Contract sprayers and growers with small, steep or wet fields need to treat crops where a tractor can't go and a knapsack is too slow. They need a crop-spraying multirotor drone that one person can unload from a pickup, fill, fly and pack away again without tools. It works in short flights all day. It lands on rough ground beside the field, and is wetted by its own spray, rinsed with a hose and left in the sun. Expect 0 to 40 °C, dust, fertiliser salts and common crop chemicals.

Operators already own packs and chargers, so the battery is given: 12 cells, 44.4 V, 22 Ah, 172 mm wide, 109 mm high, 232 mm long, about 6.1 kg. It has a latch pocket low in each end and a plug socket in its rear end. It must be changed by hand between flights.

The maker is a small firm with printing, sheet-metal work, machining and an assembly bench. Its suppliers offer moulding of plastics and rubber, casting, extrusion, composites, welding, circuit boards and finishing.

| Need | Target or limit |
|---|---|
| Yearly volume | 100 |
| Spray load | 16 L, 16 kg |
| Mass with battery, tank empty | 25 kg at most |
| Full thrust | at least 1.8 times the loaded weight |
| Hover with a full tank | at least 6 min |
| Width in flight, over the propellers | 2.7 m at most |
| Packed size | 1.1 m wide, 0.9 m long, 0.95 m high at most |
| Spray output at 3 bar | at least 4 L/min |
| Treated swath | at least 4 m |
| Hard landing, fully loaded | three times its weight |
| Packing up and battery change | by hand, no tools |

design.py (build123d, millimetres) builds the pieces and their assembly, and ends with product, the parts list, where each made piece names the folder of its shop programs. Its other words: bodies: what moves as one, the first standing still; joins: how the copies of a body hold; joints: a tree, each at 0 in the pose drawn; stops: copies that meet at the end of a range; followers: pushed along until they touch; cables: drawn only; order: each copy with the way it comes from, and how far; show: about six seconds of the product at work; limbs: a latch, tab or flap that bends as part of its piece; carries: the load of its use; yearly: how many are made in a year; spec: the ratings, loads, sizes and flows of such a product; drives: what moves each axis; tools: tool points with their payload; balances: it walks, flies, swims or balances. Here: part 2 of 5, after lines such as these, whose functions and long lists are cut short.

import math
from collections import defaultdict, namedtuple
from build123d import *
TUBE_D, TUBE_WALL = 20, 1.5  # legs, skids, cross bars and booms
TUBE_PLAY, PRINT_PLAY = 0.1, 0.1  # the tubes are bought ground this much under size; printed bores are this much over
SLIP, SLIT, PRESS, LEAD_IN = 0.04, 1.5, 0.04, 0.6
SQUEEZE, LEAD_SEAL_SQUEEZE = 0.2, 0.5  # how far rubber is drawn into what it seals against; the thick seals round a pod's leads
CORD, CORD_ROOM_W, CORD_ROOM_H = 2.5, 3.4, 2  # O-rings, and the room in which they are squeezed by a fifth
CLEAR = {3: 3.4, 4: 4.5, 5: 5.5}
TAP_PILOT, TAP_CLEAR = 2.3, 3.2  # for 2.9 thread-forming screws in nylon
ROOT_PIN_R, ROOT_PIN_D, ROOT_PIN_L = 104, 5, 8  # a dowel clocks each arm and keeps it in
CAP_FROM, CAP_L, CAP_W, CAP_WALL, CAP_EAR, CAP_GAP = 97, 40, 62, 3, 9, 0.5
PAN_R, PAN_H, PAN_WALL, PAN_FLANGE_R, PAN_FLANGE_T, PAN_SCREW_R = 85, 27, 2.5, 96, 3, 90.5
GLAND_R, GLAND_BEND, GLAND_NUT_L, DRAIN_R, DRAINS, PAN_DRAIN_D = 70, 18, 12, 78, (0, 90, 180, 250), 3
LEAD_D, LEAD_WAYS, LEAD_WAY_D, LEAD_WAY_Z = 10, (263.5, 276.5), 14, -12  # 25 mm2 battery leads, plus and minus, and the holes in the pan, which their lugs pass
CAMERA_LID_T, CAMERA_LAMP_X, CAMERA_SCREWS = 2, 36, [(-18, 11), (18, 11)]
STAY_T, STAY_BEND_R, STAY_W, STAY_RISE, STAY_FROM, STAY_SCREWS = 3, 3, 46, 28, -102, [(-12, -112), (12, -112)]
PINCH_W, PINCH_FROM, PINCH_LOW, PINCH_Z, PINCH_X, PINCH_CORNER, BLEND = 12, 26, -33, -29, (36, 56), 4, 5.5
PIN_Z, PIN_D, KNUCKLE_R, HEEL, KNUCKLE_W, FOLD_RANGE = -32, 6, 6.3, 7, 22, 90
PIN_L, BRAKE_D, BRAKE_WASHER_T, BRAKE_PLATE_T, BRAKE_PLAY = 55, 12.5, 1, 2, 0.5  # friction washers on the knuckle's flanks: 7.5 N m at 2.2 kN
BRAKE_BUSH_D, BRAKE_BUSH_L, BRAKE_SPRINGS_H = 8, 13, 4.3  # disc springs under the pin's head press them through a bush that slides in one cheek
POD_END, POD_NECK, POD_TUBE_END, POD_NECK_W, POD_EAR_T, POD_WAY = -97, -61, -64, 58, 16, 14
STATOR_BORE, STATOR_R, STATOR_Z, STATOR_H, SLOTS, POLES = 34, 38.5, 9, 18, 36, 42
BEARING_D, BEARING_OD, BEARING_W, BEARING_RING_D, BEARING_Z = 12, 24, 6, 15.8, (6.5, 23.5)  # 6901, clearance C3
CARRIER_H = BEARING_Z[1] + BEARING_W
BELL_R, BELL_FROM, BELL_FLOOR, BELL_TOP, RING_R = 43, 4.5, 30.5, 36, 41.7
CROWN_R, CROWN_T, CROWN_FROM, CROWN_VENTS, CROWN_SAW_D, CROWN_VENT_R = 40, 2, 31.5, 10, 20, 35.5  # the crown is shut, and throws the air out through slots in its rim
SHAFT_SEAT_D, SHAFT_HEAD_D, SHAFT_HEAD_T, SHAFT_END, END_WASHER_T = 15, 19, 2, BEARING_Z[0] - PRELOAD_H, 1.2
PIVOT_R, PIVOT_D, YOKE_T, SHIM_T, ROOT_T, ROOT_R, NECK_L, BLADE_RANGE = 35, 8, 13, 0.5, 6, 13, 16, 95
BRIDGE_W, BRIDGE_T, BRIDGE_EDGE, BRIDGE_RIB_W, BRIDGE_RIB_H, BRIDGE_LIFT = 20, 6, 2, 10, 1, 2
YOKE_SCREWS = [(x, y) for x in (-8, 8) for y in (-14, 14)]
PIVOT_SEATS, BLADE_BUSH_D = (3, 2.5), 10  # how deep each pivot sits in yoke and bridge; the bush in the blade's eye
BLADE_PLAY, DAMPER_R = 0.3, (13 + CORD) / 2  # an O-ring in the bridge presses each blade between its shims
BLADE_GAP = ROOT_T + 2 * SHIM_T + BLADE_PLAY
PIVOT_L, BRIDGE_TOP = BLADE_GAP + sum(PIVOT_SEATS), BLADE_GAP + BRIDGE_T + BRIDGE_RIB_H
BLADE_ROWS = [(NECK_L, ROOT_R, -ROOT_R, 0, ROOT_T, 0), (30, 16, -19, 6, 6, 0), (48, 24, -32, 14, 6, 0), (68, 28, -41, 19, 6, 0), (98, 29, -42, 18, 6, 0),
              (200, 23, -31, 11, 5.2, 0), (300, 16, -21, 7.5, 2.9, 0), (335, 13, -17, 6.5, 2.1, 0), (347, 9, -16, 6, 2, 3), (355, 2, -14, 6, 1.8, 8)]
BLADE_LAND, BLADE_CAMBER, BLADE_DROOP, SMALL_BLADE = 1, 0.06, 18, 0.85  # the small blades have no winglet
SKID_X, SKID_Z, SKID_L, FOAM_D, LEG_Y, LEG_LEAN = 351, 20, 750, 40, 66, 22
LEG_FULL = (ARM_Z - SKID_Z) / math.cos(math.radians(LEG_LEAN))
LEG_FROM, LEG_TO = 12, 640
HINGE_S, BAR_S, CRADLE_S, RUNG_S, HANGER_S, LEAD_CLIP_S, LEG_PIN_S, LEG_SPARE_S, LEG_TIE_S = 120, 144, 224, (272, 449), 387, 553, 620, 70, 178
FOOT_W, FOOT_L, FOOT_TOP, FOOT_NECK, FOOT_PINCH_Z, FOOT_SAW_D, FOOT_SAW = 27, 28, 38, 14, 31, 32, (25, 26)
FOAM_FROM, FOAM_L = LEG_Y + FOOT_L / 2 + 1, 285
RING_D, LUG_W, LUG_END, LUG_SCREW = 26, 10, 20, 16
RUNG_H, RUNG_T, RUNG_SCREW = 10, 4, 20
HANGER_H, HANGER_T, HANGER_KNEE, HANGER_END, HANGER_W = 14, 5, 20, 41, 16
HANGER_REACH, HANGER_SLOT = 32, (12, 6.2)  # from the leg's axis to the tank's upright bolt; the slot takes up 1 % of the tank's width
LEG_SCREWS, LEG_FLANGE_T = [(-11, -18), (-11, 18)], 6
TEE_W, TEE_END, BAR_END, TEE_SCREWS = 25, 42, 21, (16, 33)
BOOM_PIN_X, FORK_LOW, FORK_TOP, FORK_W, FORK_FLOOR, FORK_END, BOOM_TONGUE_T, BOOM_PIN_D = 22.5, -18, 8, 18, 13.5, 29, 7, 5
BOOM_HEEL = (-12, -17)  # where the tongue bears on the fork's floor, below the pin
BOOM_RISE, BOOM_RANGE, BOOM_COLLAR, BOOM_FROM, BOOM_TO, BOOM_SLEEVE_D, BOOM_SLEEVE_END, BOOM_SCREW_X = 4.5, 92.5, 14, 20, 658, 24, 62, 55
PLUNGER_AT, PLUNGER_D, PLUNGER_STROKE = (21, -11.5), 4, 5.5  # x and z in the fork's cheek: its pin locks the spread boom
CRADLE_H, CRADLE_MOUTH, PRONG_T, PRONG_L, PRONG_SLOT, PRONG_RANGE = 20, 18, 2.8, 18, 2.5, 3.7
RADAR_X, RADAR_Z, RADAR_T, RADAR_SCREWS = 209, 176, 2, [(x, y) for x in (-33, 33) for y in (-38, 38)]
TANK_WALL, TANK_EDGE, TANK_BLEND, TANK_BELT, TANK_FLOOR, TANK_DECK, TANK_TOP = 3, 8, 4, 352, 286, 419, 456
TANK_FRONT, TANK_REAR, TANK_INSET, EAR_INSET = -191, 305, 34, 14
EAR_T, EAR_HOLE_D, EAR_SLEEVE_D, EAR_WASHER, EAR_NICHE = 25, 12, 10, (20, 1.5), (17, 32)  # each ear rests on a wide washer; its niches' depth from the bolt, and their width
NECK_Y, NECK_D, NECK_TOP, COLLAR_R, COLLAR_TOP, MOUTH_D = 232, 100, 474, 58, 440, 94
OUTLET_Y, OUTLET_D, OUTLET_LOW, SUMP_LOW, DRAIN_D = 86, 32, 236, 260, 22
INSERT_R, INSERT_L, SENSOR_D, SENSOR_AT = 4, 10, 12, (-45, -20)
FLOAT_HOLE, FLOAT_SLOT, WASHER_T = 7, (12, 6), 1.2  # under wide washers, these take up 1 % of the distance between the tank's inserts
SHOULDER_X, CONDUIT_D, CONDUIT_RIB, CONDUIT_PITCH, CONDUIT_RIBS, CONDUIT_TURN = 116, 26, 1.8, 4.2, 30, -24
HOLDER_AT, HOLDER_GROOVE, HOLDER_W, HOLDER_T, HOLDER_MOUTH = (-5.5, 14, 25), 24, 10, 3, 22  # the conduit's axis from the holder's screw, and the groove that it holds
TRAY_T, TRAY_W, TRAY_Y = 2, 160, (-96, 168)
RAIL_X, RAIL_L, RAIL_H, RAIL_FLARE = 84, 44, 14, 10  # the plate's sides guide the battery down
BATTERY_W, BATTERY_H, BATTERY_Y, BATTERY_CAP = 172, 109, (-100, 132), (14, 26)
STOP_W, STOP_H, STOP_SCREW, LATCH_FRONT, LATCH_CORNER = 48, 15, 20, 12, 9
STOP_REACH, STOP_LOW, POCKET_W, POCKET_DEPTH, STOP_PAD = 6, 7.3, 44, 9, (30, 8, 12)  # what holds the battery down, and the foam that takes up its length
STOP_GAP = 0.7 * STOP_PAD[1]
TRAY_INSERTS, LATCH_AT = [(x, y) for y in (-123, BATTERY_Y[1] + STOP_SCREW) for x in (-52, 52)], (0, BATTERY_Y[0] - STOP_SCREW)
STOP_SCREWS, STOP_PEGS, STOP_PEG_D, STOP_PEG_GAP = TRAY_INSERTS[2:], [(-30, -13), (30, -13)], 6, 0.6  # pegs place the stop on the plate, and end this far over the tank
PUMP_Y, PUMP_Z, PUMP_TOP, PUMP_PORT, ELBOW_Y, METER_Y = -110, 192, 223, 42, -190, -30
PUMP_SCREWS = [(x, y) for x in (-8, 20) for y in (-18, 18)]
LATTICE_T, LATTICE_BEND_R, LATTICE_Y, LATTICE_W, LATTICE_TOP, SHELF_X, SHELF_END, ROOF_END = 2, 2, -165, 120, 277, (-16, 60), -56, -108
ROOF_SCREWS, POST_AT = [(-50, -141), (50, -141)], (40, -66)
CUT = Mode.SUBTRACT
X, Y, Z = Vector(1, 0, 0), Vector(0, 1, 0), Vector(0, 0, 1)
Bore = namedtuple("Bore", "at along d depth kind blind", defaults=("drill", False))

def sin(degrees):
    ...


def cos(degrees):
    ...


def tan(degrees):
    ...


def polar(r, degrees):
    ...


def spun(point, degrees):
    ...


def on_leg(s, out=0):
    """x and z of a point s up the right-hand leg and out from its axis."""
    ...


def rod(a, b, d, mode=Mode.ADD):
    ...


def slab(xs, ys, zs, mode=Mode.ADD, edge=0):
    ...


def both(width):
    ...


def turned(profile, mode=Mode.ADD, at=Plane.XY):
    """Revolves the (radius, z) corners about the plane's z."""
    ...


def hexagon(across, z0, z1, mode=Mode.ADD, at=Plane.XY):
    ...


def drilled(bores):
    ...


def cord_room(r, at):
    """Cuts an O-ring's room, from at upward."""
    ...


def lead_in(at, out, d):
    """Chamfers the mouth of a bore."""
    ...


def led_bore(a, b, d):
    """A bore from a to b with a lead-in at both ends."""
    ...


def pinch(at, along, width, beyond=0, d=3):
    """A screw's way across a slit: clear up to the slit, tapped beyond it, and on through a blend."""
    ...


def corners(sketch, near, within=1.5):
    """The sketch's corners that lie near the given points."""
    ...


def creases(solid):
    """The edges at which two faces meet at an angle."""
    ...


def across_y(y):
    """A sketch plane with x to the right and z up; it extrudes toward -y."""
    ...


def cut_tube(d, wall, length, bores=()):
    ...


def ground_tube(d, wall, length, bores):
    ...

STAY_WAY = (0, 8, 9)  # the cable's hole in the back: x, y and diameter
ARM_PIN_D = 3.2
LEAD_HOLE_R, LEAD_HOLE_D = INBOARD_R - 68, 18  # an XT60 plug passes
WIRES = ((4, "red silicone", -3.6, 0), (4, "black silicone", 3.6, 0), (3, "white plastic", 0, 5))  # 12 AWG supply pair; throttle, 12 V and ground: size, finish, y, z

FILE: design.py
BELL_OUTSIDE = [(CROWN_R, BELL_TOP), (CROWN_R, CROWN_FROM), (BELL_R - 0.5, CROWN_FROM), (BELL_R, CROWN_FROM - 0.5), (BELL_R, BELL_FROM)]
BELL_INSIDE = [(RING_R + 0.4, BELL_FROM), (RING_R, BELL_FROM + 0.4), (RING_R, STATOR_Z + STATOR_H), (RING_R - 2.5, STATOR_Z + STATOR_H), (RING_R - 2.5, BELL_FLOOR - 1.2),
               (CROWN_R - CROWN_T, BELL_FLOOR), (SHAFT_SEAT_D / 2, BELL_FLOOR), (SHAFT_SEAT_D / 2, BELL_TOP)]
BELL_HUB_R, BELL_CEILING, CROWN_SAW_R = 21, BELL_TOP - CROWN_T, CROWN_VENT_R + CROWN_SAW_D / 2
BELL_BORES = [Bore((x, y, BELL_TOP), -Z, 3, BELL_TOP - BELL_FLOOR, "tap") for x, y in YOKE_SCREWS]


def make_motor_bell():
    with BuildPart() as bell:
        turned(BELL_OUTSIDE + BELL_INSIDE)
        with BuildSketch(Plane.XY.offset(BELL_FLOOR)):
            Circle(CROWN_R - CROWN_T)
            Circle(BELL_HUB_R, mode=CUT)
        extrude(amount=BELL_CEILING - BELL_FLOOR, mode=CUT)
        with BuildSketch(Plane.XY.offset(CROWN_FROM)):
            with PolarLocations(CROWN_SAW_R, CROWN_VENTS):
                Circle(CROWN_SAW_D / 2)
        extrude(amount=BELL_CEILING - CROWN_FROM, mode=CUT)
        drilled(BELL_BORES)
    return bell.part


JOURNAL_R, SLIDE_R, SHAFT_SEAT_R, SHAFT_THREAD_L = (BEARING_D + 0.01) / 2, (BEARING_D - 0.01) / 2, (SHAFT_SEAT_D + PRESS) / 2, 10  # the ring under the bell is tight, the other slides
SHAFT_OUTSIDE = [(SLIDE_R - 0.5, SHAFT_END), (SLIDE_R, SHAFT_END + 0.5), (SLIDE_R, BEARING_Z[1] - 2), (JOURNAL_R, BEARING_Z[1] - 1), (JOURNAL_R, CARRIER_H),
                 (SHAFT_SEAT_R - 0.4, CARRIER_H), (SHAFT_SEAT_R, CARRIER_H + 0.4), (SHAFT_SEAT_R, BELL_TOP),
                 (SHAFT_HEAD_D / 2, BELL_TOP), (SHAFT_HEAD_D / 2, BELL_TOP + SHAFT_HEAD_T)]


def make_motor_shaft():
    with BuildPart() as shaft:
        turned([(0, SHAFT_END), *SHAFT_OUTSIDE, (0, BELL_TOP + SHAFT_HEAD_T)])
        rod((0, 0, SHAFT_END), (0, 0, SHAFT_END + SHAFT_THREAD_L), 5, CUT)
    return shaft.part


YOKE_BORES = [Bore((x, y, 0), Z, CLEAR[3], YOKE_T) for x, y in YOKE_SCREWS] + [Bore((x, 0, 0), Z, 4, YOKE_T, "tap") for x in both(2 * PIVOT_R)]
YOKE_R = 21


def make_propeller_yoke():
    with BuildPart() as yoke:
        with BuildSketch():
            lean = math.degrees(math.acos((YOKE_R - ROOT_R) / PIVOT_R))
            (x0, y0), (x1, y1) = polar(YOKE_R, lean), polar(ROOT_R, lean)
            Circle(YOKE_R)
            for s in (-1, 1):
                Polygon(*[(s * x, s * y) for x, y in ((x0, -y0), (PIVOT_R + x1, -y1), (PIVOT_R + x1, y1), (x0, y0))], align=None)
                with Locations((s * PIVOT_R, 0)):
                    Circle(ROOT_R)
        extrude(amount=YOKE_T)
        rod((0, 0, 0), (0, 0, SHAFT_HEAD_T + 0.2), SHAFT_HEAD_D + 0.1, CUT)  # centres on the shaft's head
        for x in both(2 * PIVOT_R):
            rod((x, 0, YOKE_T - PIVOT_SEATS[0]), (x, 0, YOKE_T), PIVOT_D, CUT)
        drilled(YOKE_BORES)
    return yoke.part


PIVOT_BORE, PIVOT_EDGE, PIVOT_SHAFT_R = 4.2, 0.3, (PIVOT_D - SLIP) / 2
PIVOT_OUTSIDE = [(PIVOT_SHAFT_R - PIVOT_EDGE, 0), (PIVOT_SHAFT_R, PIVOT_EDGE), (PIVOT_SHAFT_R, PIVOT_L - PIVOT_EDGE), (PIVOT_SHAFT_R - PIVOT_EDGE, PIVOT_L)]


def make_blade_pivot():
    """Sits in both yoke and bridge and takes the blade's pull in double shear; the screw through it only clamps."""
    with BuildPart() as pivot:
        turned([(PIVOT_BORE / 2, 0), *PIVOT_OUTSIDE, (PIVOT_BORE / 2, PIVOT_L)])
    return pivot.part


BRIDGE_BORES = [Bore((x, 0, BLADE_GAP), Z, PIVOT_BORE, BRIDGE_TOP - BLADE_GAP) for x in both(2 * PIVOT_R)]
BLADE_STOP_X = PIVOT_R - (ROOT_R + BRIDGE_W / 2 * sin(BLADE_RANGE - 90)) / cos(BLADE_RANGE - 90)


def make_propeller_bridge():
    """Ties the two pivots; the corners of its block stop the folded blades."""
    with BuildPart() as bridge:
        with BuildSketch(Plane.XY.offset(BLADE_GAP)) as plan:
            Rectangle(2 * PIVOT_R, BRIDGE_W)
            with Locations((-PIVOT_R, 0), (PIVOT_R, 0)):
                Circle(ROOT_R)
            fillet(plan.vertices().filter_by(lambda v: abs(v.X) < PIVOT_R and abs(v.Y) > 1), 6)
        extrude(amount=BRIDGE_T)
        chamfer(bridge.faces().sort_by(Axis.Z)[-1].edges(), BRIDGE_EDGE)
        with BuildSketch(Plane.XY.offset(BRIDGE_TOP)):
            SlotCenterToCenter(2 * PIVOT_R, BRIDGE_RIB_W)
        extrude(amount=-BRIDGE_RIB_H)
        slab(both(2 * BLADE_STOP_X), both(BRIDGE_W), (BRIDGE_LIFT, BLADE_GAP))
        with BuildSketch():
            SlotOverall(34, 13)
        extrude(amount=BLADE_GAP + 1.5, mode=CUT)
        for x in both(2 * PIVOT_R):
            cord_room(DAMPER_R, (x, 0, BLADE_GAP - BLADE_PLAY))
            rod((x, 0, BLADE_GAP), (x, 0, BLADE_GAP + PIVOT_SEATS[1]), PIVOT_D, CUT)
        drilled(BRIDGE_BORES)
    return bridge.part


def blade_sections(hand, size):
    """For evenly spaced stations: the points of the upper and of the lower face, from the trailing to the leading edge."""
    rows = [(NECK_L + (x - NECK_L) * size, *(v * (size + (1 - size) * max(0, 1 - (x - NECK_L) / 30)) for v in (lead, trail)), *rest) for x, lead, trail, *rest in BLADE_ROWS]
    sections, count = [], 36
    for k in range(count + 1):
        x = NECK_L + (rows[-1][0] - NECK_L) * k / count
        a, b = next((a, b) for a, b in zip(rows, rows[1:]) if x <= b[0] + 1e-6)
        _, lead, trail, pitch, thick, winglet = (u + (v - u) * (x - a[0]) / (b[0] - a[0]) for u, v in zip(a, b))
        foil, rise = min(1, (x - NECK_L) / (36 * size)), winglet * (size == 1) - BLADE_DROOP * size * (k / count) ** 2
        faces = ([], [])
        for t in (0, 0.15, 0.35, 0.55, 0.72, 0.88, 1):
            y, swell = trail + (lead - trail) * t, sin(180 * t**1.5)
            middle = rise + y * tan(pitch) + foil * BLADE_CAMBER * (lead - trail) * sin(180 * t)
            half = (thick * (1 - foil) + foil * (BLADE_LAND * (1 + 0.5 * t) + (thick - BLADE_LAND * 1.3) * swell)) / 2
            faces[0].append(Vector(x, hand * y, middle + half))
            faces[1].append(Vector(x, hand * y, middle - half))
        sections.append(faces)
    return sections


def blade(hand, size):
    """hand is 1 for a blade that turns anticlockwise seen from above."""
    wires = [Wire([Edge.make_spline(up, parameters=list(range(7))), Edge.make_line(up[-1], low[-1]), Edge.make_spline(low[::-1], parameters=list(range(7))), Edge.make_line(low[0], up[0])])
             for up, low in blade_sections(hand, size)]
    with BuildPart() as part:
        with BuildSketch(Plane.XY.offset(-ROOT_T / 2)):
            Circle(ROOT_R)
            with Locations((NECK_L / 2, 0)):
                Rectangle(NECK_L, 2 * ROOT_R)
            Circle(BLADE_BUSH_D / 2, mode=CUT)
            with Locations((-ROOT_R, 0)):  # a flat for the gate
                Rectangle(0.4, ROOT_R, mode=CUT)
        extrude(amount=ROOT_T)
        add(Solid.make_loft(wires))
    return part.part


def make_blade_bush():  # its knurl is left out
    with BuildPart() as bush:
        with BuildSketch():
            Circle(BLADE_BUSH_D / 2)
            Circle(PIVOT_D / 2 + 0.01, mode=CUT)
        extrude(amount=ROOT_T / 2, both=True)
    return bush.part


def make_tip_blade_ccw():
    return blade(1, 1)


def make_tip_blade_cw():
    return blade(-1, 1)


def make_inboard_blade_ccw():
    return blade(1, SMALL_BLADE)


def make_inboard_blade_cw():
    return blade(-1, SMALL_BLADE)


# ======== Landing gear and boom; pieces on a leg have z up the leg and x outward

BAR_X, BAR_Z = on_leg(BAR_S)
BAR_L = round(2 * (BAR_X - BAR_END))
FORK_PINCH_Z, PRINTED_BORE = (FORK_LOW + FORK_TOP) / 2, TUBE_D + PRINT_PLAY
# a screw in each of these cross holes sets the height and the angle of fork, cradle and hanger; all four legs have them
LEG_BORES = ([Bore((TUBE_D / 2, 0, LEG_PIN_S - LEG_FROM), -X, ARM_PIN_D, 3)]
             + [Bore((0, -TUBE_D / 2, s - LEG_FROM), Y, ARM_PIN_D, TUBE_D) for s in (LEG_SPARE_S, HINGE_S + FORK_PINCH_Z, CRADLE_S, HANGER_S + HANGER_H / 2)])
SKID_BORES = [Bore((TUBE_D / 2, 0, SKID_L / 2 + y), -X, ARM_PIN_D, 3) for y in both(2 * LEG_Y)]
BAR_BORES = [Bore((0, -TUBE_D / 2, BAR_L / 2 + x), Y, ARM_PIN_D, TUBE_D) for x in both(2 * (BAR_X - TEE_SCREWS[1]))]
BOOM_BORES = [Bore((TUBE_D / 2, 0, BOOM_SCREW_X - BOOM_FROM), -X, ARM_PIN_D, 3)]


def make_leg():
    return ground_tube(TUBE_D, TUBE_WALL, LEG_TO - LEG_FROM, LEG_BORES)


def make_skid():
    return ground_tube(TUBE_D, TUBE_WALL, SKID_L, SKID_BORES)


def make_cross_bar():
    return ground_tube(TUBE_D, TUBE_WALL, BAR_L, BAR_BORES)


def make_boom_tube():
    return ground_tube(TUBE_D, TUBE_WALL, BOOM_TO - BOOM_FROM, BOOM_BORES)


FOAM_WALL = (FOAM_D - TUBE_D) / 2


def make_skid_sleeve():
    return cut_tube(FOAM_D, FOAM_WALL, FOAM_L)


def leg_ring(z, height, lug, arm=None, slit=True, blend=3.2):
    """A ring on the leg with a slit pinch lug toward x = lug (1 or -1), and an arm (reach, width, end radius) on the other side."""
    with BuildSketch(Plane.XY.offset(z)) as ring:
        Circle(RING_D / 2)
        with Locations((lug * LUG_END / 2, 0)):
            Rectangle(LUG_END, LUG_W)
        joints = [(lug * math.sqrt(RING_D**2 - LUG_W**2) / 2, y) for y in both(LUG_W)]
        if arm:
            reach, width, corner = arm
            with Locations((-lug * reach / 2, 0)):
                Rectangle(reach, width)
            if corner:
                fillet(corners(ring, [(-lug * reach, y) for y in both(width)]), corner)
            joints += [(-lug * math.sqrt(RING_D**2 - width**2) / 2, y) for y in both(width)]
        fillet(corners(ring, joints), blend)
    extrude(ring.sketch, amount=height)
    rod((0, 0, z), (0, 0, z + height), TUBE_D, CUT)
    if slit:
        lead_in((0, 0, z), -Z, TUBE_D)
        slab((0, lug * LUG_END), both(SLIT), (z, z + height), CUT)


def lug_bores(lug, z):
    """The spot face and the hole of a leg ring's pinch screw, which goes in along +y."""
    return [Bore((lug * (LUG_SCREW + 0.5), -LUG_W, z), Y, 6, LUG_W / 2, "flat", True), *pinch((lug * (LUG_SCREW + 0.5), -LUG_W / 2, z), Y, LUG_W, 1)]


FOOT_BORES = [*lug_bores(1, FOOT_PINCH_Z), Bore((FOOT_W / 2, 0, 0), -X, 3, 4.5, "tap")]
FOOT_LUG_FROM = 24


def make_skid_tee():
    with BuildPart() as tee:
        with BuildSketch(across_y(FOOT_L / 2)):
            Circle(FOOT_W / 2)
            with Locations((0, FOOT_NECK / 2)):
                Rectangle(FOOT_W, FOOT_NECK)
        extrude(amount=FOOT_L)
        leg_ring(FOOT_NECK, FOOT_TOP - FOOT_NECK, 1, slit=False)
        with BuildSketch(across_y(SLIT / 2)):
            SlotCenterPoint((FOOT_SAW[0], FOOT_TOP), FOOT_SAW, FOOT_SAW_D)
        extrude(amount=SLIT, mode=CUT)
        with BuildSketch(Plane.XZ):  # frees the pinch lug from the block
            with Locations((FOOT_W / 2 + 10, FOOT_LUG_FROM - 15)):
                RectangleRounded(20, 30, 3.5)
        extrude(amount=FOOT_L, both=True, mode=CUT)
        rod((0, 0, LEG_FROM), (0, 0, FOOT_TOP), TUBE_D, CUT)
        lead_in((0, 0, FOOT_TOP), Z, TUBE_D)
        led_bore((0, -FOOT_L / 2, 0), (0, FOOT_L / 2, 0), TUBE_D)
        drilled(FOOT_BORES)
    return tee.part


RUNG_BORES = [Bore((RUNG_T + CAP_GAP, RUNG_SCREW - LEG_Y, RUNG_H / 2), -X, CLEAR[3], RUNG_T), Bore((RUNG_T + CAP_GAP, LEG_Y - RUNG_SCREW, RUNG_H / 2), -X, 3, RUNG_T, "tap"),
              Bore((RUNG_T + CAP_GAP, 0, RUNG_H / 2), -X, CLEAR[3], RUNG_T)]  # the middle hole is spare


def make_rung_strap():
    """Two of these, face to face, clamp both legs of a side."""
    outside, back = TUBE_D / 2 + 2.5, RUNG_T + CAP_GAP
    with BuildPart() as strap:
        with BuildSketch() as plan:
            Rectangle(2 * back, 2 * LEG_Y)
            with Locations((0, -LEG_Y), (0, LEG_Y)):
                Circle(outside)
            fillet(corners(plan, [(back, y) for y in both(2 * (LEG_Y - math.sqrt(outside**2 - back**2)))]), 3.2)
            with Locations((0, -LEG_Y), (0, LEG_Y)):
                Circle(TUBE_D / 2, mode=CUT)
            with Locations((CAP_GAP - 20, 0)):
                Rectangle(40, 4 * LEG_Y, mode=CUT)
        extrude(amount=RUNG_H)
        drilled(RUNG_BORES)
    return strap.part


HANGER_BORES = [*lug_bores(1, HANGER_H / 2), Bore((0, RING_D / 2, HANGER_H / 2), -Y, 3, 4, "tap")]
HANGER_STEP = RING_D / 2 + 3
HANGER_BOLT = HANGER_REACH * cos(LEG_LEAN) + HANGER_KNEE * sin(LEG_LEAN) ** 2 - HANGER_T / 2 * sin(LEG_LEAN)  # where the bolt crosses the middle of the tab


def make_tank_hanger():
    """From the knee on, its tab rises by the leg's lean, and so lies level on the tank's ear."""
    def tab(x, thick):
        return -x, (x - HANGER_KNEE) * tan(LEG_LEAN) + thick / cos(LEG_LEAN)

    far = HANGER_END + 2
    with BuildPart() as hanger:
        leg_ring(0, HANGER_H, 1, (HANGER_END, HANGER_W, 5))
        with BuildSketch(Plane.XZ) as waste:
            Polygon(tab(HANGER_KNEE, 0), tab(far, 0), (-far, 0), align=None)
            Polygon(tab(far, HANGER_T), tab(HANGER_STEP, HANGER_T), (-HANGER_STEP, 2 * HANGER_H), (-far, 2 * HANGER_H), align=None)
            fillet(corners(waste, [tab(HANGER_STEP, HANGER_T)]), 3.2)
        extrude(amount=RING_D, both=True, mode=CUT)
        with BuildSketch():
            with Locations((-HANGER_BOLT, 0)):
                SlotOverall(*HANGER_SLOT)
        extrude(amount=HANGER_H, mode=CUT)
        drilled(HANGER_BORES)
    return hanger.part


FORK_SLOT = BOOM_TONGUE_T + 0.2
BOOM_FORK_BORES = [*lug_bores(-1, FORK_PINCH_Z), Bore((BOOM_PIN_X, -FORK_W / 2, 0), Y, BOOM_PIN_D + 0.1, FORK_W), Bore((0, -RING_D / 2, FORK_PINCH_Z), Y, 3, 4, "tap"),
                   Bore((PLUNGER_AT[0], FORK_W / 2, PLUNGER_AT[1]), -Y, 6, (FORK_W - FORK_SLOT) / 2, "tap")]


def make_boom_fork():
    with BuildPart() as fork:
        leg_ring(FORK_LOW, FORK_TOP - FORK_LOW, -1, (FORK_END, FORK_W, 0))
        slab((FORK_FLOOR, FORK_END), both(FORK_SLOT), (FORK_LOW, FORK_TOP), CUT)
        fillet(fork.edges().filter_by(Axis.Y).group_by(Axis.X)[-1], 6)
        drilled(BOOM_FORK_BORES)
    return fork.part


BOOM_DROOP = LEG_LEAN - BOOM_RISE
LOCK_HOLE = spun((PLUNGER_AT[0] - BOOM_PIN_X, PLUNGER_AT[1]), BOOM_DROOP)
BOOM_ROOT_BORES = [Bore((0, -BOOM_TONGUE_T / 2, 0), Y, BOOM_PIN_D + 0.1, BOOM_TONGUE_T), Bore((LOCK_HOLE[0], -BOOM_TONGUE_T / 2, LOCK_HOLE[1]), Y, PLUNGER_D + 0.2, BOOM_TONGUE_T),
                   Bore((BOOM_SCREW_X, 0, BOOM_SLEEVE_D / 2), -Z, 3, 3, "tap")]
BOOM_ROOT_INSIDE = [(TUBE_D / 2 + 0.5, BOOM_SLEEVE_END), (TUBE_D / 2, BOOM_SLEEVE_END - 0.5), (TUBE_D / 2, BOOM_FROM), (0, BOOM_FROM)]
BOOM_ROOT_OUTSIDE = [(BOOM_SLEEVE_D / 2 - 0.5, BOOM_SLEEVE_END), (BOOM_SLEEVE_D / 2, BOOM_SLEEVE_END - 0.5), (BOOM_SLEEVE_D / 2, BOOM_COLLAR)]


def make_boom_root():
    """Along x from its pin. The tongue's heel rests on the floor of the fork when the boom is spread."""
    heel, eye, throat = [spun((FORK_FLOOR - BOOM_PIN_X, z), BOOM_DROOP) for z in BOOM_HEEL], 6.5, (9, -10)
    with BuildPart() as root:
        turned([*BOOM_ROOT_INSIDE[::-1], *BOOM_ROOT_OUTSIDE, (0, BOOM_COLLAR)], at=Plane.YZ)
        with BuildSketch(across_y(BOOM_TONGUE_T / 2)) as tongue:
            Polygon((-eye, eye), (-eye, 0), *heel, (5, heel[1][1]), throat, (BOOM_COLLAR, throat[1]), (BOOM_COLLAR, eye), align=None)
            fillet(corners(tongue, [(-eye, eye), throat]), 6)
        extrude(amount=BOOM_TONGUE_T)
        drilled(BOOM_ROOT_BORES)
    return root.part


LEG_SOCKET_L, LEG_SOCKET_HEAD, LEG_SOCKET_PINCH, LEG_SOCKET_SAW = 52, 8, -45, (-25, -38)
LEG_EAR_END, LEG_EAR_L, LEG_EAR_W = -LUG_END, 17, 48
UNDER_HUB = Plane(Rot(0, LEG_LEAN, 0))  # the hub's underside, seen from the top of a leg
LEG_SOCKET_BORES = [*lug_bores(-1, LEG_SOCKET_PINCH), Bore((RING_D / 2, 0, LEG_PIN_S - LEG_FULL), -X, 3, 4, "tap"),
                    *[Bore(UNDER_HUB.from_local_coords((x, y, 0)), -UNDER_HUB.z_dir, CLEAR[4], LEG_FLANGE_T) for x, y in LEG_SCREWS]]


def make_leg_socket():
    """About the point where the leg's axis meets the hub; two ears bolt its slanted top there."""
    above = 12
    with BuildPart() as socket:
        with BuildSketch():
            with Locations((LEG_EAR_END + LEG_EAR_L / 2, 0)):
                RectangleRounded(LEG_EAR_L, LEG_EAR_W, 5)
        extrude(amount=above, both=True)
        split(bisect_by=UNDER_HUB.offset(-LEG_FLANGE_T), keep=Keep.TOP)
        slab((LEG_EAR_END, 0), both(RING_D), (-LEG_SOCKET_HEAD, above))
        leg_ring(-LEG_SOCKET_L, LEG_SOCKET_L - LEG_SOCKET_HEAD, -1, slit=False, blend=BLEND)
        rod((0, 0, -LEG_SOCKET_HEAD), (0, 0, above), RING_D)
        split(bisect_by=UNDER_HUB, keep=Keep.BOTTOM)
        rod((0, 0, LEG_TO - LEG_FULL), (0, 0, -LEG_SOCKET_L), TUBE_D, CUT)
        with BuildSketch(across_y(SLIT / 2)):
            SlotCenterPoint((LEG_SOCKET_SAW[0], -LEG_SOCKET_L), LEG_SOCKET_SAW, FOOT_SAW_D)
        extrude(amount=SLIT, mode=CUT)
        drilled(LEG_SOCKET_BORES)
    return socket.part


NYLON_LUG_W, NYLON_LUG_SEAT = 14, 6.2  # the screw's head bears this far from the slit's middle


def tapping_pinch(x, z):
    """A thread-forming screw's way across the slit of a nylon lug, along y."""
    seat = Vector(x, -NYLON_LUG_SEAT, z)
    drilled([Bore(seat, -Y, 6.2, 6), Bore(seat, Y, TAP_CLEAR, NYLON_LUG_SEAT), Bore(seat, Y, TAP_PILOT, NYLON_LUG_W)])


def make_cross_tee():
    """Upright, about the point where bar and leg meet; it is slit through on the bar's side, and two bolts draw it shut on both tubes."""
    up = Vector(-sin(LEG_LEAN), 0, cos(LEG_LEAN))
    with BuildPart() as tee:
        with BuildSketch(Plane.YZ.offset(-6)):
            RectangleRounded(TEE_W, TEE_W, 9)
        extrude(amount=6 - TEE_END)
        rod(up * -9, up * 23, RING_D + 2)
        led_bore(up * -9, up * 23, PRINTED_BORE)
        rod(up * -30, up * -9, PRINTED_BORE + 2 * LEAD_IN, CUT)
        rod((-BAR_END, 0, 0), (-TEE_END, 0, 0), PRINTED_BORE, CUT)
        lead_in((-TEE_END, 0, 0), -X, PRINTED_BORE)
        add(Rot(0, -LEG_LEAN, 0) * Solid.make_box(60, SLIT, 100, Plane((-60, -SLIT / 2, -50))), mode=CUT)
        drilled([Bore((-x, -TEE_W, 0), Y, TAP_CLEAR, 2 * TEE_W) for x in TEE_SCREWS])
    return tee.part

CRADLE_LEAN = 90 + BOOM_DROOP - BOOM_RANGE
CRADLE_X = BOOM_PIN_X + (CRADLE_S - HINGE_S) * tan(CRADLE_LEAN)
BARB_X = math.sqrt(TUBE_D**2 - CRADLE_MOUTH**2) / 2
PRONG_FROM, PRONG_TO, PRONG_Y, CRADLE_BOSS = CRADLE_X + BARB_X - PRONG_L, CRADLE_X + 11, TUBE_D / 2 + PRONG_T, 16


def make_boom_cradle():
    """The folded boom snaps in between two springy prongs and rests on the block between them."""
    way, tube = Vector(sin(CRADLE_LEAN), 0, cos(CRADLE_LEAN)), TUBE_D / 2
    with BuildPart() as cradle:
        with BuildSketch(Plane.XY.offset(-CRADLE_H / 2)) as plan:
            Circle(RING_D / 2)
            Polygon((0, -tube), (PRONG_FROM - 4, -PRONG_Y), (PRONG_TO, -PRONG_Y), (PRONG_TO, PRONG_Y), (PRONG_FROM - 4, PRONG_Y), (0, tube), align=None)
            fillet(corners(plan, [(PRONG_TO, y) for y in both(2 * PRONG_Y)]), 1.5)
            with Locations((-LUG_END / 2 - 0.5, 0)):
                Rectangle(LUG_END + 1, NYLON_LUG_W)
            with Locations((18, 0)):  # two windows
                Circle(5, mode=CUT)
            with Locations((CRADLE_X - 19, 0)):
                Circle(5.5, mode=CUT)
            for y in both(TUBE_D - PRONG_SLOT):
                with Locations(((PRONG_FROM + CRADLE_X) / 2, y)):
                    SlotOverall(CRADLE_X - PRONG_FROM, PRONG_SLOT, mode=CUT)
        extrude(amount=CRADLE_H)
        rod((0, 0, 0), (0, -CRADLE_BOSS, 0), 8)
        with BuildSketch(Plane(X * CRADLE_X, x_dir=Y.cross(way), z_dir=way)):
            with Locations((TUBE_PLAY / 2, 0)):
                Circle(tube)
            half = [(0, CRADLE_MOUTH / 2), (BARB_X + 1, CRADLE_MOUTH / 2), (BARB_X + 11, CRADLE_MOUTH / 2 + 4)]
            Polygon(*[(x, -y) for x, y in half], *half[::-1], align=None)
        extrude(amount=20, both=True, mode=CUT)
        led_bore(-Z * CRADLE_H / 2, Z * CRADLE_H / 2, PRINTED_BORE)
        slab((-LUG_END - 1, 0), both(SLIT), both(CRADLE_H), CUT)
        tapping_pinch(-LUG_SCREW - 1, 0)
        rod((0, 0, 0), (0, -CRADLE_BOSS, 0), TAP_PILOT, CUT)
    return cradle.part


LEAD_SEATS, LEAD_CLIP_H = [(13, -16), (13, -27.5)], 10


def make_lead_clip():
    """A pinch collar on the left front leg; the battery's leads are pushed into two seats behind the leg."""
    with BuildPart() as clip:
        with BuildSketch(Plane.XY.offset(-LEAD_CLIP_H / 2)):
            Circle(RING_D / 2)
            with Locations((-LUG_END / 2 - 0.5, 0)):
                Rectangle(LUG_END + 1, NYLON_LUG_W)
            Polygon((0, 0), (0, -RING_D / 2), *LEAD_SEATS[::-1], (RING_D / 2, 0), align=None)
            with Locations(*LEAD_SEATS):
                Circle(LEAD_D / 2 + 2.5)
            with Locations(*LEAD_SEATS):
                Circle(LEAD_D / 2, mode=CUT)
                Rectangle(LEAD_D, 0.8 * LEAD_D, align=(Align.MIN, Align.CENTER), mode=CUT)
        extrude(amount=LEAD_CLIP_H)
        led_bore(-Z * LEAD_CLIP_H / 2, Z * LEAD_CLIP_H / 2, PRINTED_BORE)
        slab((-LUG_END - 1, 0), both(SLIT), both(LEAD_CLIP_H), CUT)
        tapping_pinch(-LUG_SCREW - 1, 0)
    return clip.part


RADAR_CLAMP_SCREW_Y = 7


def make_radar_clamp():
    """On a cross bar, which runs along x."""
    top = RADAR_Z - BAR_Z
    with BuildPart() as clamp:
        rod((-8, 0, 0), (8, 0, 0), RING_D)
        slab(both(16), both(22), (0, top))
        slab(both(16), both(NYLON_LUG_W), (-LUG_END - 1, 0))
        led_bore((-8, 0, 0), (8, 0, 0), PRINTED_BORE)
        slab(both(16), both(SLIT), (-LUG_END - 1, 0), CUT)
        tapping_pinch(0, -LUG_SCREW - 1)
        drilled([Bore((0, y, top), -Z, TAP_PILOT, 9) for y in both(2 * RADAR_CLAMP_SCREW_Y)])
    return clamp.part


def make_radar_plate():
    quarter = [(39, 0), (34, 22), (41, 36), (35, 46), (22, 42), (11, 56), (11, 79)]
    half = quarter + [(-x, y) for x, y in quarter[:0:-1]]
    with BuildPart() as plate:
        with BuildSketch() as plan:
            Polygon(*half, *[(-x, -y) for x, y in half], align=None)
            fillet(plan.vertices(), 4)
            Circle(28, mode=CUT)
            with Locations(*RADAR_SCREWS, *[(0, y + e) for y in both(2 * LEG_Y) for e in both(2 * RADAR_CLAMP_SCREW_Y)]):
                Circle(CLEAR[3] / 2, mode=CUT)
            with PolarLocations(35, 4, 45):  # spare, for a smaller radar
                Circle(1.25, mode=CUT)
        extrude(amount=RADAR_T)
    return plate.part


# ======== Tank; drawn where it hangs


def faceted(faces, edge=TANK_EDGE):
    """A convex block with round edges. Each face is three points on it."""
    middle = sum((Vector(p) for face in faces for p in face), Vector()) / (3 * len(faces))
    block = Solid.make_box(1200, 1200, 1200, Plane(middle - Vector(600, 600, 600)))
    for a, b, c in ([Vector(p) for p in face] for face in faces):
        normal = (b - a).cross(c - a).normalized()
        normal = normal if normal.dot(a - middle) > 0 else -normal
        block = block.split(Plane(a, z_dir=normal), Keep.BOTTOM)
    return block.fillet(edge, block.edges())


def level(z, y=0, x=0):
    return (x, y, z), (x + 1, y, z), (x, y + 1, z)


def skirt(a, b, z, run, rise):
    """The face on the plan line a to b at height z that moves inward, to the left of that line, by run as it goes up by rise."""
    inward = Z.cross(Vector(b) - Vector(a)).normalized()
    return (*a, z), (*b, z), tuple(Vector(*a, z) + inward * run + Z * rise)


def flipped(faces, x=1, y=1):
    return [[(x * p[0], y * p[1], p[2]) for p in face] for face in faces]


def leg_plane(inset, y0, y1):
    (x0, z0), (x1, z1) = on_leg(HANGER_S - 20, -inset), on_leg(HANGER_S, -inset)
    return (x0, y0, z0), (x0, y1, z0), (x1, y0, z1)


def at_belt(inset):
    return SKID_X - (TANK_BELT - SKID_Z) * tan(LEG_LEAN) - inset / cos(LEG_LEAN)


TANK_UP, TANK_DOWN = TANK_DECK - TANK_BELT, TANK_FLOOR - TANK_BELT
TANK_PLAN = [(-88, TANK_FRONT), (88, TANK_FRONT), (at_belt(TANK_INSET), -138), (at_belt(TANK_INSET), 140), (70, TANK_REAR), (-70, TANK_REAR)]
TANK_RUNS = [(5, 37), (12, 42), (TANK_UP * tan(LEG_LEAN), 84), (12, 42), (6, 50)]  # how far each side draws in toward the deck and toward the floor
EAR_X, EAR_Z = on_leg(HANGER_S)[0] - HANGER_REACH, on_leg(HANGER_S, -HANGER_KNEE)[1]
EARS = [(x, y) for x in both(2 * EAR_X) for y in both(2 * LEG_Y)]


def ear_niches(z, run, rise):
    """The hollows over or under the four ears, from their level face at z; the back wall draws in by run over rise."""
    back, front, (y0, y1) = EAR_X - EAR_NICHE[0], SKID_X, [LEG_Y + y for y in both(EAR_NICHE[1])]
    niche = [level(z, LEG_Y, back), level(z + rise, LEG_Y, back), skirt((back, y0), (back, y1), z, run, rise), skirt((front, y0), (front, y1), z, 0, rise),
             skirt((back, y1), (front, y1), z, 5, rise), skirt((front, y0), (back, y0), z, 5, rise)]
    return [faceted(flipped(niche, x, y), 5) for x in (-1, 1) for y in (-1, 1)]


def tank_form(hollows=()):
    """The tank as a solid."""
    sides = [skirt(a, b, TANK_BELT, run, rise) for a, b, runs in zip(TANK_PLAN, TANK_PLAN[1:], TANK_RUNS) for run, rise in zip(runs, (TANK_UP, TANK_DOWN))]
    hull = [level(TANK_DECK), level(TANK_FLOOR), *sides, *flipped(sides[2:8], x=-1)]
    shoulder = [level(TANK_TOP, 80, 110), level(TANK_DECK - 40, 80, 110), leg_plane(TANK_INSET + 2, 40, 120), skirt((88, 120), (88, 40), TANK_DECK, 7, 37),
                skirt((88, 32), (150, 32), TANK_DECK, 10, 37), skirt((150, 128), (88, 128), TANK_DECK, 16, 37)]
    tip = at_belt(EAR_INSET)
    ear = [level(EAR_Z, 40, tip), leg_plane(EAR_INSET, 40, 90), skirt((tip, 40), (tip, 90), TANK_BELT, 70, -36),
           ((115, 40, 330), (115, 90, 330), (115, 40, 350)), skirt((150, 26), (tip, 42), TANK_BELT, 0, 10), skirt((tip, 92), (150, 112), TANK_BELT, 0, 10)]
    square = [(-70, OUTLET_Y - 95), (70, OUTLET_Y - 95), (70, OUTLET_Y + 80), (-70, OUTLET_Y + 80)]
    sump = [level(TANK_FLOOR + 14, OUTLET_Y), level(SUMP_LOW, OUTLET_Y), *[skirt(a, b, TANK_FLOOR, run, SUMP_LOW - TANK_FLOOR) for a, b, run in zip(square, square[1:] + square[:1], (62, 36, 46, 36))]]
    groove = [((0, -200, 322), (1, -200, 322), (0, -10, TANK_FLOOR - 4)), level(250, -120), skirt((-40, -220), (40, -220), 280, 0, 10), skirt((40, 20), (-40, 20), 280, 0, 10),
              skirt((27, -200), (27, 0), TANK_FLOOR, 8, 32), skirt((-27, 0), (-27, -200), TANK_FLOOR, 8, 32)]
    with BuildPart() as form:
        add(faceted(hull))
        for x in (-1, 1):
            for y in (-1, 1):
                add(faceted(flipped(shoulder, x, y)))
                add(faceted(flipped(ear, x, y), 6))
        add(faceted(sump))
        add(faceted(groove, 4), mode=CUT)
        add([*ear_niches(EAR_Z - EAR_T, 5, -100), *hollows], mode=CUT)
        turned([(0, TANK_DECK - 20), (COLLAR_R + 2, TANK_DECK - 20), (COLLAR_R, COLLAR_TOP), (0, COLLAR_TOP)], at=Plane((0, NECK_Y, 0)))
        fillet(creases(form.solid()), TANK_BLEND)
    return form.solid()


def tank_skins():
    """The tank's outside and the room within its wall; over each ear a channel takes the hanger's tab."""
    channels = ear_niches(EAR_Z, 20, 100)
    return tank_form(channels), tank_form().offset_3d([], -TANK_WALL) - [channel.offset_3d([], TANK_WALL) for channel in channels]


def on_front(x, z):
    """A point of the tank's front and the way out there."""
    run, rise = (TANK_RUNS[0][0], TANK_UP) if z > TANK_BELT else (TANK_RUNS[0][1], TANK_DOWN)
    return Vector(x, TANK_FRONT + run * (z - TANK_BELT) / rise, z), Vector(0, -1, run / rise).normalized()


# where each insert sits, and the way out of the tank there; those on the front, on three shoulders and before the battery are spare
TANK_INSERTS = ([(Vector(x, y, TANK_DECK), Z) for x, y in [*TRAY_INSERTS, LATCH_AT]]
                + [(Vector(x, y, TANK_FLOOR), -Z) for x, y in [*ROOF_SCREWS, POST_AT]]
                + [(Vector(x, y, TANK_TOP), Z) for x in both(2 * SHOULDER_X) for y in both(2 * LEG_Y)]
                + [on_front(x, z) for x in both(76) for z in (404, 364, 333, 303)])
INSERT_SEATS = [Location(Plane(at, x_dir=Y if out.X else X, z_dir=out)) for at, out in TANK_INSERTS]
TANK_BORES = [Bore((*SENSOR_AT, TANK_FLOOR), Z, SENSOR_D, TANK_WALL + 1), Bore((0, OUTLET_Y, SUMP_LOW), Z, DRAIN_D, TANK_WALL + 1), Bore((0, NECK_Y, COLLAR_TOP), -Z, MOUTH_D, TANK_WALL + 1)]


def blind_end(r, top):
    """A pin from z = top down, round the insert's axis, with a half-round end beyond the insert."""
    with BuildPart() as pin:
        with BuildSketch(Plane.XZ):
            with Locations((0, -INSERT_L)):
                Circle(r)
                Rectangle(r, top + INSERT_L, align=Align.MIN)
                Rectangle(2 * r, 4 * r, align=(Align.MAX, Align.CENTER), mode=CUT)
        revolve()
    return pin.part


def ear_ways(d, short=0):
    return [Solid.make_cylinder(d / 2, EAR_T - 2 * short, Plane((x, y, EAR_Z - EAR_T + short))) for x, y in EARS]


def make_tank():
    """The wall closes round each insert's pocket in a boss, and round each ear's bolt in a tube, so no fastening passes through it."""
    (outside, inside), room, boss = tank_skins(), blind_end(INSERT_R, 0), blind_end(INSERT_R + TANK_WALL, -TANK_WALL / 2)
    with BuildPart() as tank:
        add(outside)
        add(inside, mode=CUT)
        add([seat * boss for seat in INSERT_SEATS] + ear_ways(EAR_HOLE_D + 2 * TANK_WALL, TANK_WALL / 2))
        add([seat * room for seat in INSERT_SEATS] + ear_ways(EAR_HOLE_D), mode=CUT)
        drilled(TANK_BORES)
    return tank.part


RAIL_BEND = 90 - RAIL_FLARE


def make_battery_plate():
    knee, top = Vector(RAIL_X, TRAY_T), Vector(RAIL_X + RAIL_H * tan(RAIL_FLARE), TRAY_T + RAIL_H)
    heel, lip = Vector(RAIL_X + TRAY_T * tan(RAIL_BEND / 2), 0), top + Vector(cos(RAIL_FLARE), -sin(RAIL_FLARE)) * TRAY_T
    with BuildPart() as plate:
        with BuildSketch():
            with Locations((0, sum(TRAY_Y) / 2)):
                RectangleRounded(TRAY_W, TRAY_Y[1] - TRAY_Y[0], 10)
            with Locations((0, TRAY_Y[0])):  # under the latch
                SlotCenterToCenter(2 * (TRAY_Y[0] - LATCH_AT[1]), 2 * LATCH_FRONT - 2, rotation=90)
        extrude(amount=TRAY_T)
        with BuildSketch(Plane.XZ) as rails:
            half = [(p.X, p.Y) for p in (heel, lip, top, knee)]
            Polygon(*half, *[(-x, z) for x, z in half[::-1]], align=None)
            fillet(corners(rails, [(x, knee.Y) for x in both(2 * knee.X)], 0.5), TRAY_T)
            fillet(corners(rails, [(x, 0) for x in both(2 * heel.X)], 0.5), 2 * TRAY_T)
        extrude(amount=RAIL_L / 2, both=True)
        with BuildSketch():
            for side in (-1, 1):
                with Locations(*[(side * 38, y) for y in range(-66, 100, 20)]):
                    SlotOverall(58, 9, rotation=side * 25)
            with Locations(LATCH_AT):  # this hole alone places the plate on the tank
                Circle(CLEAR[5] / 2)
            with Locations(*STOP_SCREWS):
                SlotOverall(*FLOAT_SLOT, rotation=90)
            with Locations(*[(x, BATTERY_Y[1] - y) for x, y in STOP_PEGS]):
                Circle(STOP_PEG_D / 2 + 0.1)
        extrude(amount=TRAY_T, mode=CUT)
    return plate.part


STOP_TONGUE_W, STOP_TONGUE_EDGE, STOP_PAD_X = 36, 3, 38


def make_battery_stop():
    """Behind the battery's end at y = 0; its tongue, chamfered to find the pocket, holds the battery down."""
    end, side = -STOP_SCREW - 10, STOP_SCREWS[1][0] + 8
    with BuildPart() as stop:
        slab(both(STOP_TONGUE_W), (-STOP_GAP, STOP_REACH), (STOP_LOW, STOP_H))
        tip = stop.faces().sort_by(Axis.Y)[-1].edges()
        chamfer(tip.sort_by(Axis.Z)[:-1], STOP_TONGUE_EDGE)
        with BuildSketch():
            with Locations((0, (end - STOP_GAP) / 2)):
                RectangleRounded(2 * side, -end - STOP_GAP, 3)
            with Locations((0, end)):
                RectangleRounded(2 * side - 34, 24, 5, mode=CUT)
        extrude(amount=STOP_H)
        with BuildSketch():
            with Locations(*[(x, -STOP_SCREW) for x, _ in STOP_SCREWS]):
                SlotOverall(*FLOAT_SLOT, rotation=90)
        extrude(amount=STOP_H, mode=CUT)
        with BuildSketch():
            with Locations(*STOP_PEGS):
                Circle(STOP_PEG_D / 2)
        extrude(amount=STOP_PEG_GAP - TRAY_T, taper=5)
    return stop.part


def make_battery_pad():
    with BuildPart() as pad:
        with BuildSketch():
            RectangleRounded(STOP_PAD[0], STOP_PAD[2], 2)
        extrude(amount=STOP_PAD[1])
    return pad.part


LATCH_BUSH_D, LATCH_BUSH_L, LATCH_WASHER_T = 8, 14, 1.2
LATCH_SEAT, LATCH_HEEL = LATCH_BUSH_L - CORD_ROOM_H, (-STOP_W / 2, LATCH_CORNER - LATCH_FRONT)  # an O-ring under the washer gives the friction
LATCH_RANGE = math.degrees(math.asin(STOP_SCREW / math.hypot(*LATCH_HEEL)) - math.atan2(*LATCH_HEEL[::-1]))  # until its heel meets the battery


def make_battery_latch():
    """A turn button on its screw, with the battery toward +y. Half a turn by hand leaves the battery room to come forward off the rear tongue and lift out."""
    reach = STOP_SCREW + STOP_REACH
    with BuildPart() as latch:
        turned([(0, STOP_LOW), (reach - 2, STOP_LOW), (reach, STOP_LOW + 2), (reach, STOP_H), (0, STOP_H)])  # the tongue
        slab(both(STOP_TONGUE_W - 4), (0, reach), (0, STOP_H), Mode.INTERSECT)
        with BuildSketch():
            Circle(STOP_SCREW)  # a cam that pushes the battery home
            Polygon((0, STOP_SCREW), (-STOP_W / 2, STOP_SCREW), LATCH_HEEL, (LATCH_CORNER - STOP_W / 2, -LATCH_FRONT), (0, -LATCH_FRONT), align=None)
            with Locations((0, -LATCH_FRONT)):
                Rectangle(STOP_W, STOP_W, align=(Align.CENTER, Align.MAX), mode=CUT)
        extrude(amount=STOP_H)
        led_bore((0, 0, 0), (0, 0, LATCH_SEAT), LATCH_BUSH_D + 0.3)
        rod((0, 0, LATCH_SEAT), (0, 0, STOP_H), 16, CUT)
    return latch.part


def make_conduit_holder():
    """Stands on a shoulder of the tank and keeps the battery's leads off the filler cap; its rib lies in a groove of the conduit."""
    (x, y, z), bore = HOLDER_AT, CONDUIT_D / 2 + 0.1
    with BuildPart() as holder:
        with BuildSketch():
            with Locations((x / 2, (y + HOLDER_W / 2 - 7) / 2)):
                RectangleRounded(22, y + HOLDER_W / 2 + 7, 3)
            Circle(CLEAR[5] / 2, mode=CUT)
        extrude(amount=HOLDER_T)
        with BuildSketch(across_y(y + HOLDER_W / 2)):
            with Locations((x, z)):
                Circle(bore + HOLDER_T)
                Rectangle(8, z, align=(Align.CENTER, Align.MAX))
        extrude(amount=HOLDER_W)
        turned([(0, -6), (bore, -6), (bore, -0.8), (bore - 1.2, -0.6), (bore - 1.2, 0.6), (bore, 0.8), (bore, 6), (0, 6)], CUT, Plane(HOLDER_AT, z_dir=Y))
        slab((x - HOLDER_MOUTH / 2, x + HOLDER_MOUTH / 2), (0, 2 * y), (z, z + CONDUIT_D), CUT)
    return holder.part


def make_pump_bracket():
    """A lattice front between a roof under the tank and the pump's shelf."""
    w, outer = LATTICE_W / 2, LATTICE_BEND_R + LATTICE_T
    with BuildPart() as bracket:
        with BuildSketch(Plane.YZ) as side:
            with Locations((LATTICE_Y + 100, (LATTICE_TOP + PUMP_TOP) / 2)):
                RectangleRounded(200, LATTICE_TOP - PUMP_TOP, outer)
                RectangleRounded(200 - 2 * LATTICE_T, LATTICE_TOP - PUMP_TOP - 2 * LATTICE_T, LATTICE_BEND_R, mode=CUT)
        extrude(amount=w, both=True)
        slab(both(2 * w), (SHELF_END, 100), (0, 400), CUT)
        slab(both(2 * w), (ROOF_END, 100), (LATTICE_TOP - outer, 400), CUT)
        slab((-w, SHELF_X[0]), (LATTICE_Y, 100), (0, PUMP_TOP + outer), CUT)
        with BuildSketch(Plane.XZ.offset(-LATTICE_Y)) as windows:
            low, high = PUMP_TOP + 11, LATTICE_TOP - 9
            for s in (-1, 1):
                for triangle in (((4, low + 3), (4, high), (46, high)), ((11, low), (53, high - 3), (53, low))):
                    Polygon(*[(s * x, z) for x, z in triangle[::-s]], align=None)
            fillet(windows.vertices(), 2)
            with Locations(*[(x, z) for x in both(LATTICE_W - 7) for z in (low - 2, high)]):
                Circle(1.25)
        extrude(amount=5, both=True, mode=CUT)
        with BuildSketch(Plane.XY.offset(LATTICE_TOP)):
            with Locations((0, ROOF_END)):
                RectangleRounded(64, 76, 22)
            with Locations(*ROOF_SCREWS):
                Circle(FLOAT_HOLE / 2)
        extrude(amount=-LATTICE_T, mode=CUT)
        with BuildSketch(Plane.XY.offset(PUMP_TOP)):
            with Locations(*[(x, PUMP_Y + y) for x, y in PUMP_SCREWS]):
                Circle(CLEAR[3] / 2)
            with Locations(POST_AT):
                Circle(FLOAT_HOLE / 2)
            with Locations(ROOF_SCREWS[1]):  # for the driver
                Circle(5.5)
            with Locations((38, PUMP_Y + 4)):
                SlotOverall(46, 18, rotation=90)
        extrude(amount=LATTICE_T, mode=CUT)
    return bracket.part


# ======== Bought pieces

HEADS = {"ISO4762": {3: (5.5, 3), 4: (7, 4), 5: (8.5, 5), 6: (10, 6)}, "ISO7380": {3: (5.7, 1.65), 4: (7.6, 2.2), 5: (9.5, 2.75)}, "TAPPING": {2.9: (5.5, 2.4)}}


def make_screw(standard, d, length):
    head, high = HEADS[standard][d]
    r = head / 2
    crown = [(r, 0.9 * high), (0.9 * r, high)] if standard == "ISO4762" else [(r, 0.2 * high), (0.8 * r, 0.65 * high), (0.5 * r, high)]
    with BuildPart() as screw:
        turned([(0, -length), (0.38 * d, -length), (d / 2, 0.12 * d - length), (d / 2, 0), (r, 0), *crown, (0, high)])
        hexagon(0.8 * d if standard == "ISO4762" else 0.6 * d, 0.45 * high, high, CUT)
    return screw.part


SHOULDER_THREAD_L = 9.5


def make_shoulder_screw(length):
    """ISO 7379, with a 6 mm shoulder and an M5 thread."""
    end, r, head, high = -length - SHOULDER_THREAD_L, 2.98, 5, 4.5
    with BuildPart() as screw:
        turned([(0, end), (2.5, end), (2.5, -length), (r, -length), (r, 0), (head, 0), (head, high - 0.6), (head - 0.6, high), (0, high)])
        hexagon(3, high - 2.5, high, CUT)
    return screw.part


def make_brake_springs():  # two nests of three discs, rim to rim, as pressed
    bore, rim, dish = PIN_D / 2 + 0.1, BRAKE_D / 2, 0.05
    with BuildPart() as stack:
        turned([(bore, 0), (bore + 0.9, 0), (rim, dish), (rim, BRAKE_SPRINGS_H - dish), (bore + 0.9, BRAKE_SPRINGS_H), (bore, BRAKE_SPRINGS_H)])
    return stack.part


def make_lock_nut(d):
    across, body, high = {3: (5.5, 2.4, 4), 5: (8, 4.7, 6.2)}[d]
    with BuildPart() as nut:
        hexagon(across, 0, body)
        rod((0, 0, body), (0, 0, high), 0.94 * across)
        rod((0, 0, 0), (0, 0, high), d, CUT)
    return nut.part


def make_ring(bore, outside, high):
    return cut_tube(outside, (outside - bore) / 2, high)


BALL_PATH_R, BALL_R = (BEARING_D + BEARING_OD) / 4, 1.4


def make_bearing_inner_ring():
    with BuildPart() as ring:
        add(make_ring(BEARING_D, BEARING_RING_D, BEARING_W))
        with Locations((0, 0, BEARING_W / 2)):
            Torus(BALL_PATH_R, BALL_R + 0.03, mode=CUT)
    return ring.part


def make_bearing_outer_ring():  # with the row of balls as one ring
    with BuildPart() as ring:
        add(make_ring(BEARING_RING_D + 0.4, BEARING_OD, BEARING_W))
        with Locations((0, 0, BEARING_W / 2)):
            Torus(BALL_PATH_R, BALL_R)
    return ring.part


def make_post(d, across, high, stud):
    """A hexagon standoff with a stud below and a tapped hole above."""
    with BuildPart() as post:
        hexagon(across, 0, high)
        rod((0, 0, 0), (0, 0, -stud), d)
        rod((0, 0, high), (0, 0, high - 10), d, CUT)
    return post.part


def make_gland():
    """An M12 elbow gland: its thread points to -z, its cap nut to +x."""
    with BuildPart() as gland:
        with BuildSketch():
            Circle(5.5)
            Circle(3.5, mode=CUT)
        revolve(axis=Axis((GLAND_BEND, 0, 0), Y), revolution_arc=90)
        turned([(3.5, -8), (6, -8), (6, 0), (3.5, 0)])
        with BuildSketch():
            RegularPolygon(7.5, 6, major_radius=False)
            Circle(4.5, mode=CUT)
        extrude(amount=3)
        turned([(3.5, 0), (7.5, 0), (7.5, GLAND_NUT_L - 4), (5.5, GLAND_NUT_L), (3.5, GLAND_NUT_L)], at=Plane((GLAND_BEND, 0, GLAND_BEND), z_dir=X))
    return gland.part


def in_pod_way(y, z):
    """Where a lead of the arm passes the pod's cable way, from the way's axis."""
    return 0.7 * y, 0.9 * z - 1.8


def make_cable_bush():
    """Seals the pod's cable way; it is slit, and goes round the leads after their lugs have passed."""
    r = POD_WAY / 2 + LEAD_SEAL_SQUEEZE
    with BuildPart() as bush:
        turned([(0, -1.5), (r + 1, -1.5), (r + 1, 0), (r, 0), (r, 6.5), (r - 1, 8), (0, 8)], at=Plane.YZ)
        drilled([Bore((-2, *in_pod_way(y, z)), X, d, 11) for d, _, y, z in WIRES])
    return bush.part


def make_lead_grommet():  # slit, so that it goes round its lead after the lug has passed
    r, bore = LEAD_WAY_D / 2 + 0.15, LEAD_D / 2
    with BuildPart() as grommet:
        turned([(bore, 1.5), (r + 1.5, 1.5), (r + 1.5, 0), (r, 0), (r, -PAN_WALL - 0.5), (r - 1, -PAN_WALL - 1.5), (bore, -PAN_WALL - 1.5)])
    return grommet.part


def make_root_pin():
    r = ROOT_PIN_D / 2
    with BuildPart() as pin:
        turned([(0, 0), (r - 0.5, 0), (r, 0.5), (r, ROOT_PIN_L - 0.5), (r - 0.5, ROOT_PIN_L), (0, ROOT_PIN_L)])
    return pin.part


PLUNGER_L, PLUNGER_CHEEK = 12, (FORK_W - FORK_SLOT) / 2


def make_plunger_body():  # its spring is left out
    with BuildPart() as body:
        hexagon(8, 0, PLUNGER_L)
        rod((0, 0, 0), (0, 0, 0.4 - PLUNGER_CHEEK), 6)
        rod((0, 0, -PLUNGER_CHEEK), (0, 0, PLUNGER_L), PLUNGER_D + 0.05, CUT)
        rod((0, 0, 2), (0, 0, 4 + PLUNGER_STROKE), 6, CUT)
    return body.part


def make_plunger_pin():
    r, tip = PLUNGER_D / 2 - 0.01, 0.4 - PLUNGER_CHEEK - PLUNGER_STROKE
    with BuildPart() as pin:
        turned([(0, tip), (r - 0.5, tip), (r, tip + 0.5), (r, 2), (2.9, 2), (2.9, 4), (r, 4), (r, PLUNGER_L), (4, PLUNGER_L), (4, PLUNGER_L + 4), (6, PLUNGER_L + 7), (6, PLUNGER_L + 9), (0, PLUNGER_L + 10)])
    return pin.part


CABLE_SLEEVE_L = 6


def make_cable_sleeve():
    return make_ring(POD_WAY - 2.8, POD_WAY + 0.3, CABLE_SLEEVE_L)


def make_arm_grommet():  # slit
    r, bore = LEAD_HOLE_D / 2 + SQUEEZE, LEAD_HOLE_D / 2 - 3
    with BuildPart() as grommet:
        turned([(bore, -1.5), (r + 1, -1.5), (r + 1, 0), (r, 0), (r, 5), (r - 1, 6), (bore, 6)])
    return grommet.part


def make_nose_grommet():
    r = STAY_WAY[2] / 2 + 0.15
    with BuildPart() as grommet:
        turned([(2, -STAY_T - 1.5), (r + 1.5, -STAY_T - 1.5), (r + 1.5, -STAY_T), (r, -STAY_T), (r, CAMERA_LID_T), (r - 1, CAMERA_LID_T + 1), (2, CAMERA_LID_T + 1)])
    return grommet.part


def make_o_ring(r):
    with BuildPart() as ring:
        Torus(r, CORD / 2)
    return ring.part


def make_gland_nut():
    with BuildPart() as nut:
        hexagon(15, 0, 4)
        rod((0, 0, 0), (0, 0, 4), 12, CUT)
    return nut.part


def make_tank_insert():  # its knurls, 0.4 over the pocket, are left out
    with BuildPart() as insert:
        rod((0, 0, 0), (0, 0, -INSERT_L), 2 * INSERT_R)
        rod((0, 0, 0), (0, 0, -INSERT_L), 5, CUT)
    return insert.part


LEVER_STUD = 16


def make_lock_lever():
    with BuildPart() as lever:
        with BuildSketch(Plane.XY.offset(1)):
            Polygon((0, -5), (26, -3), (26, 3), (0, 5), align=None)
            with Locations((30, 0)):
                SlotOverall(14, 10)
        extrude(amount=4)
        turned([(0, -LEVER_STUD), (2.5, -LEVER_STUD), (2.5, 0), (6.5, 0), (6.5, 5), (5, 6.5), (0, 6.5)])
    return lever.part
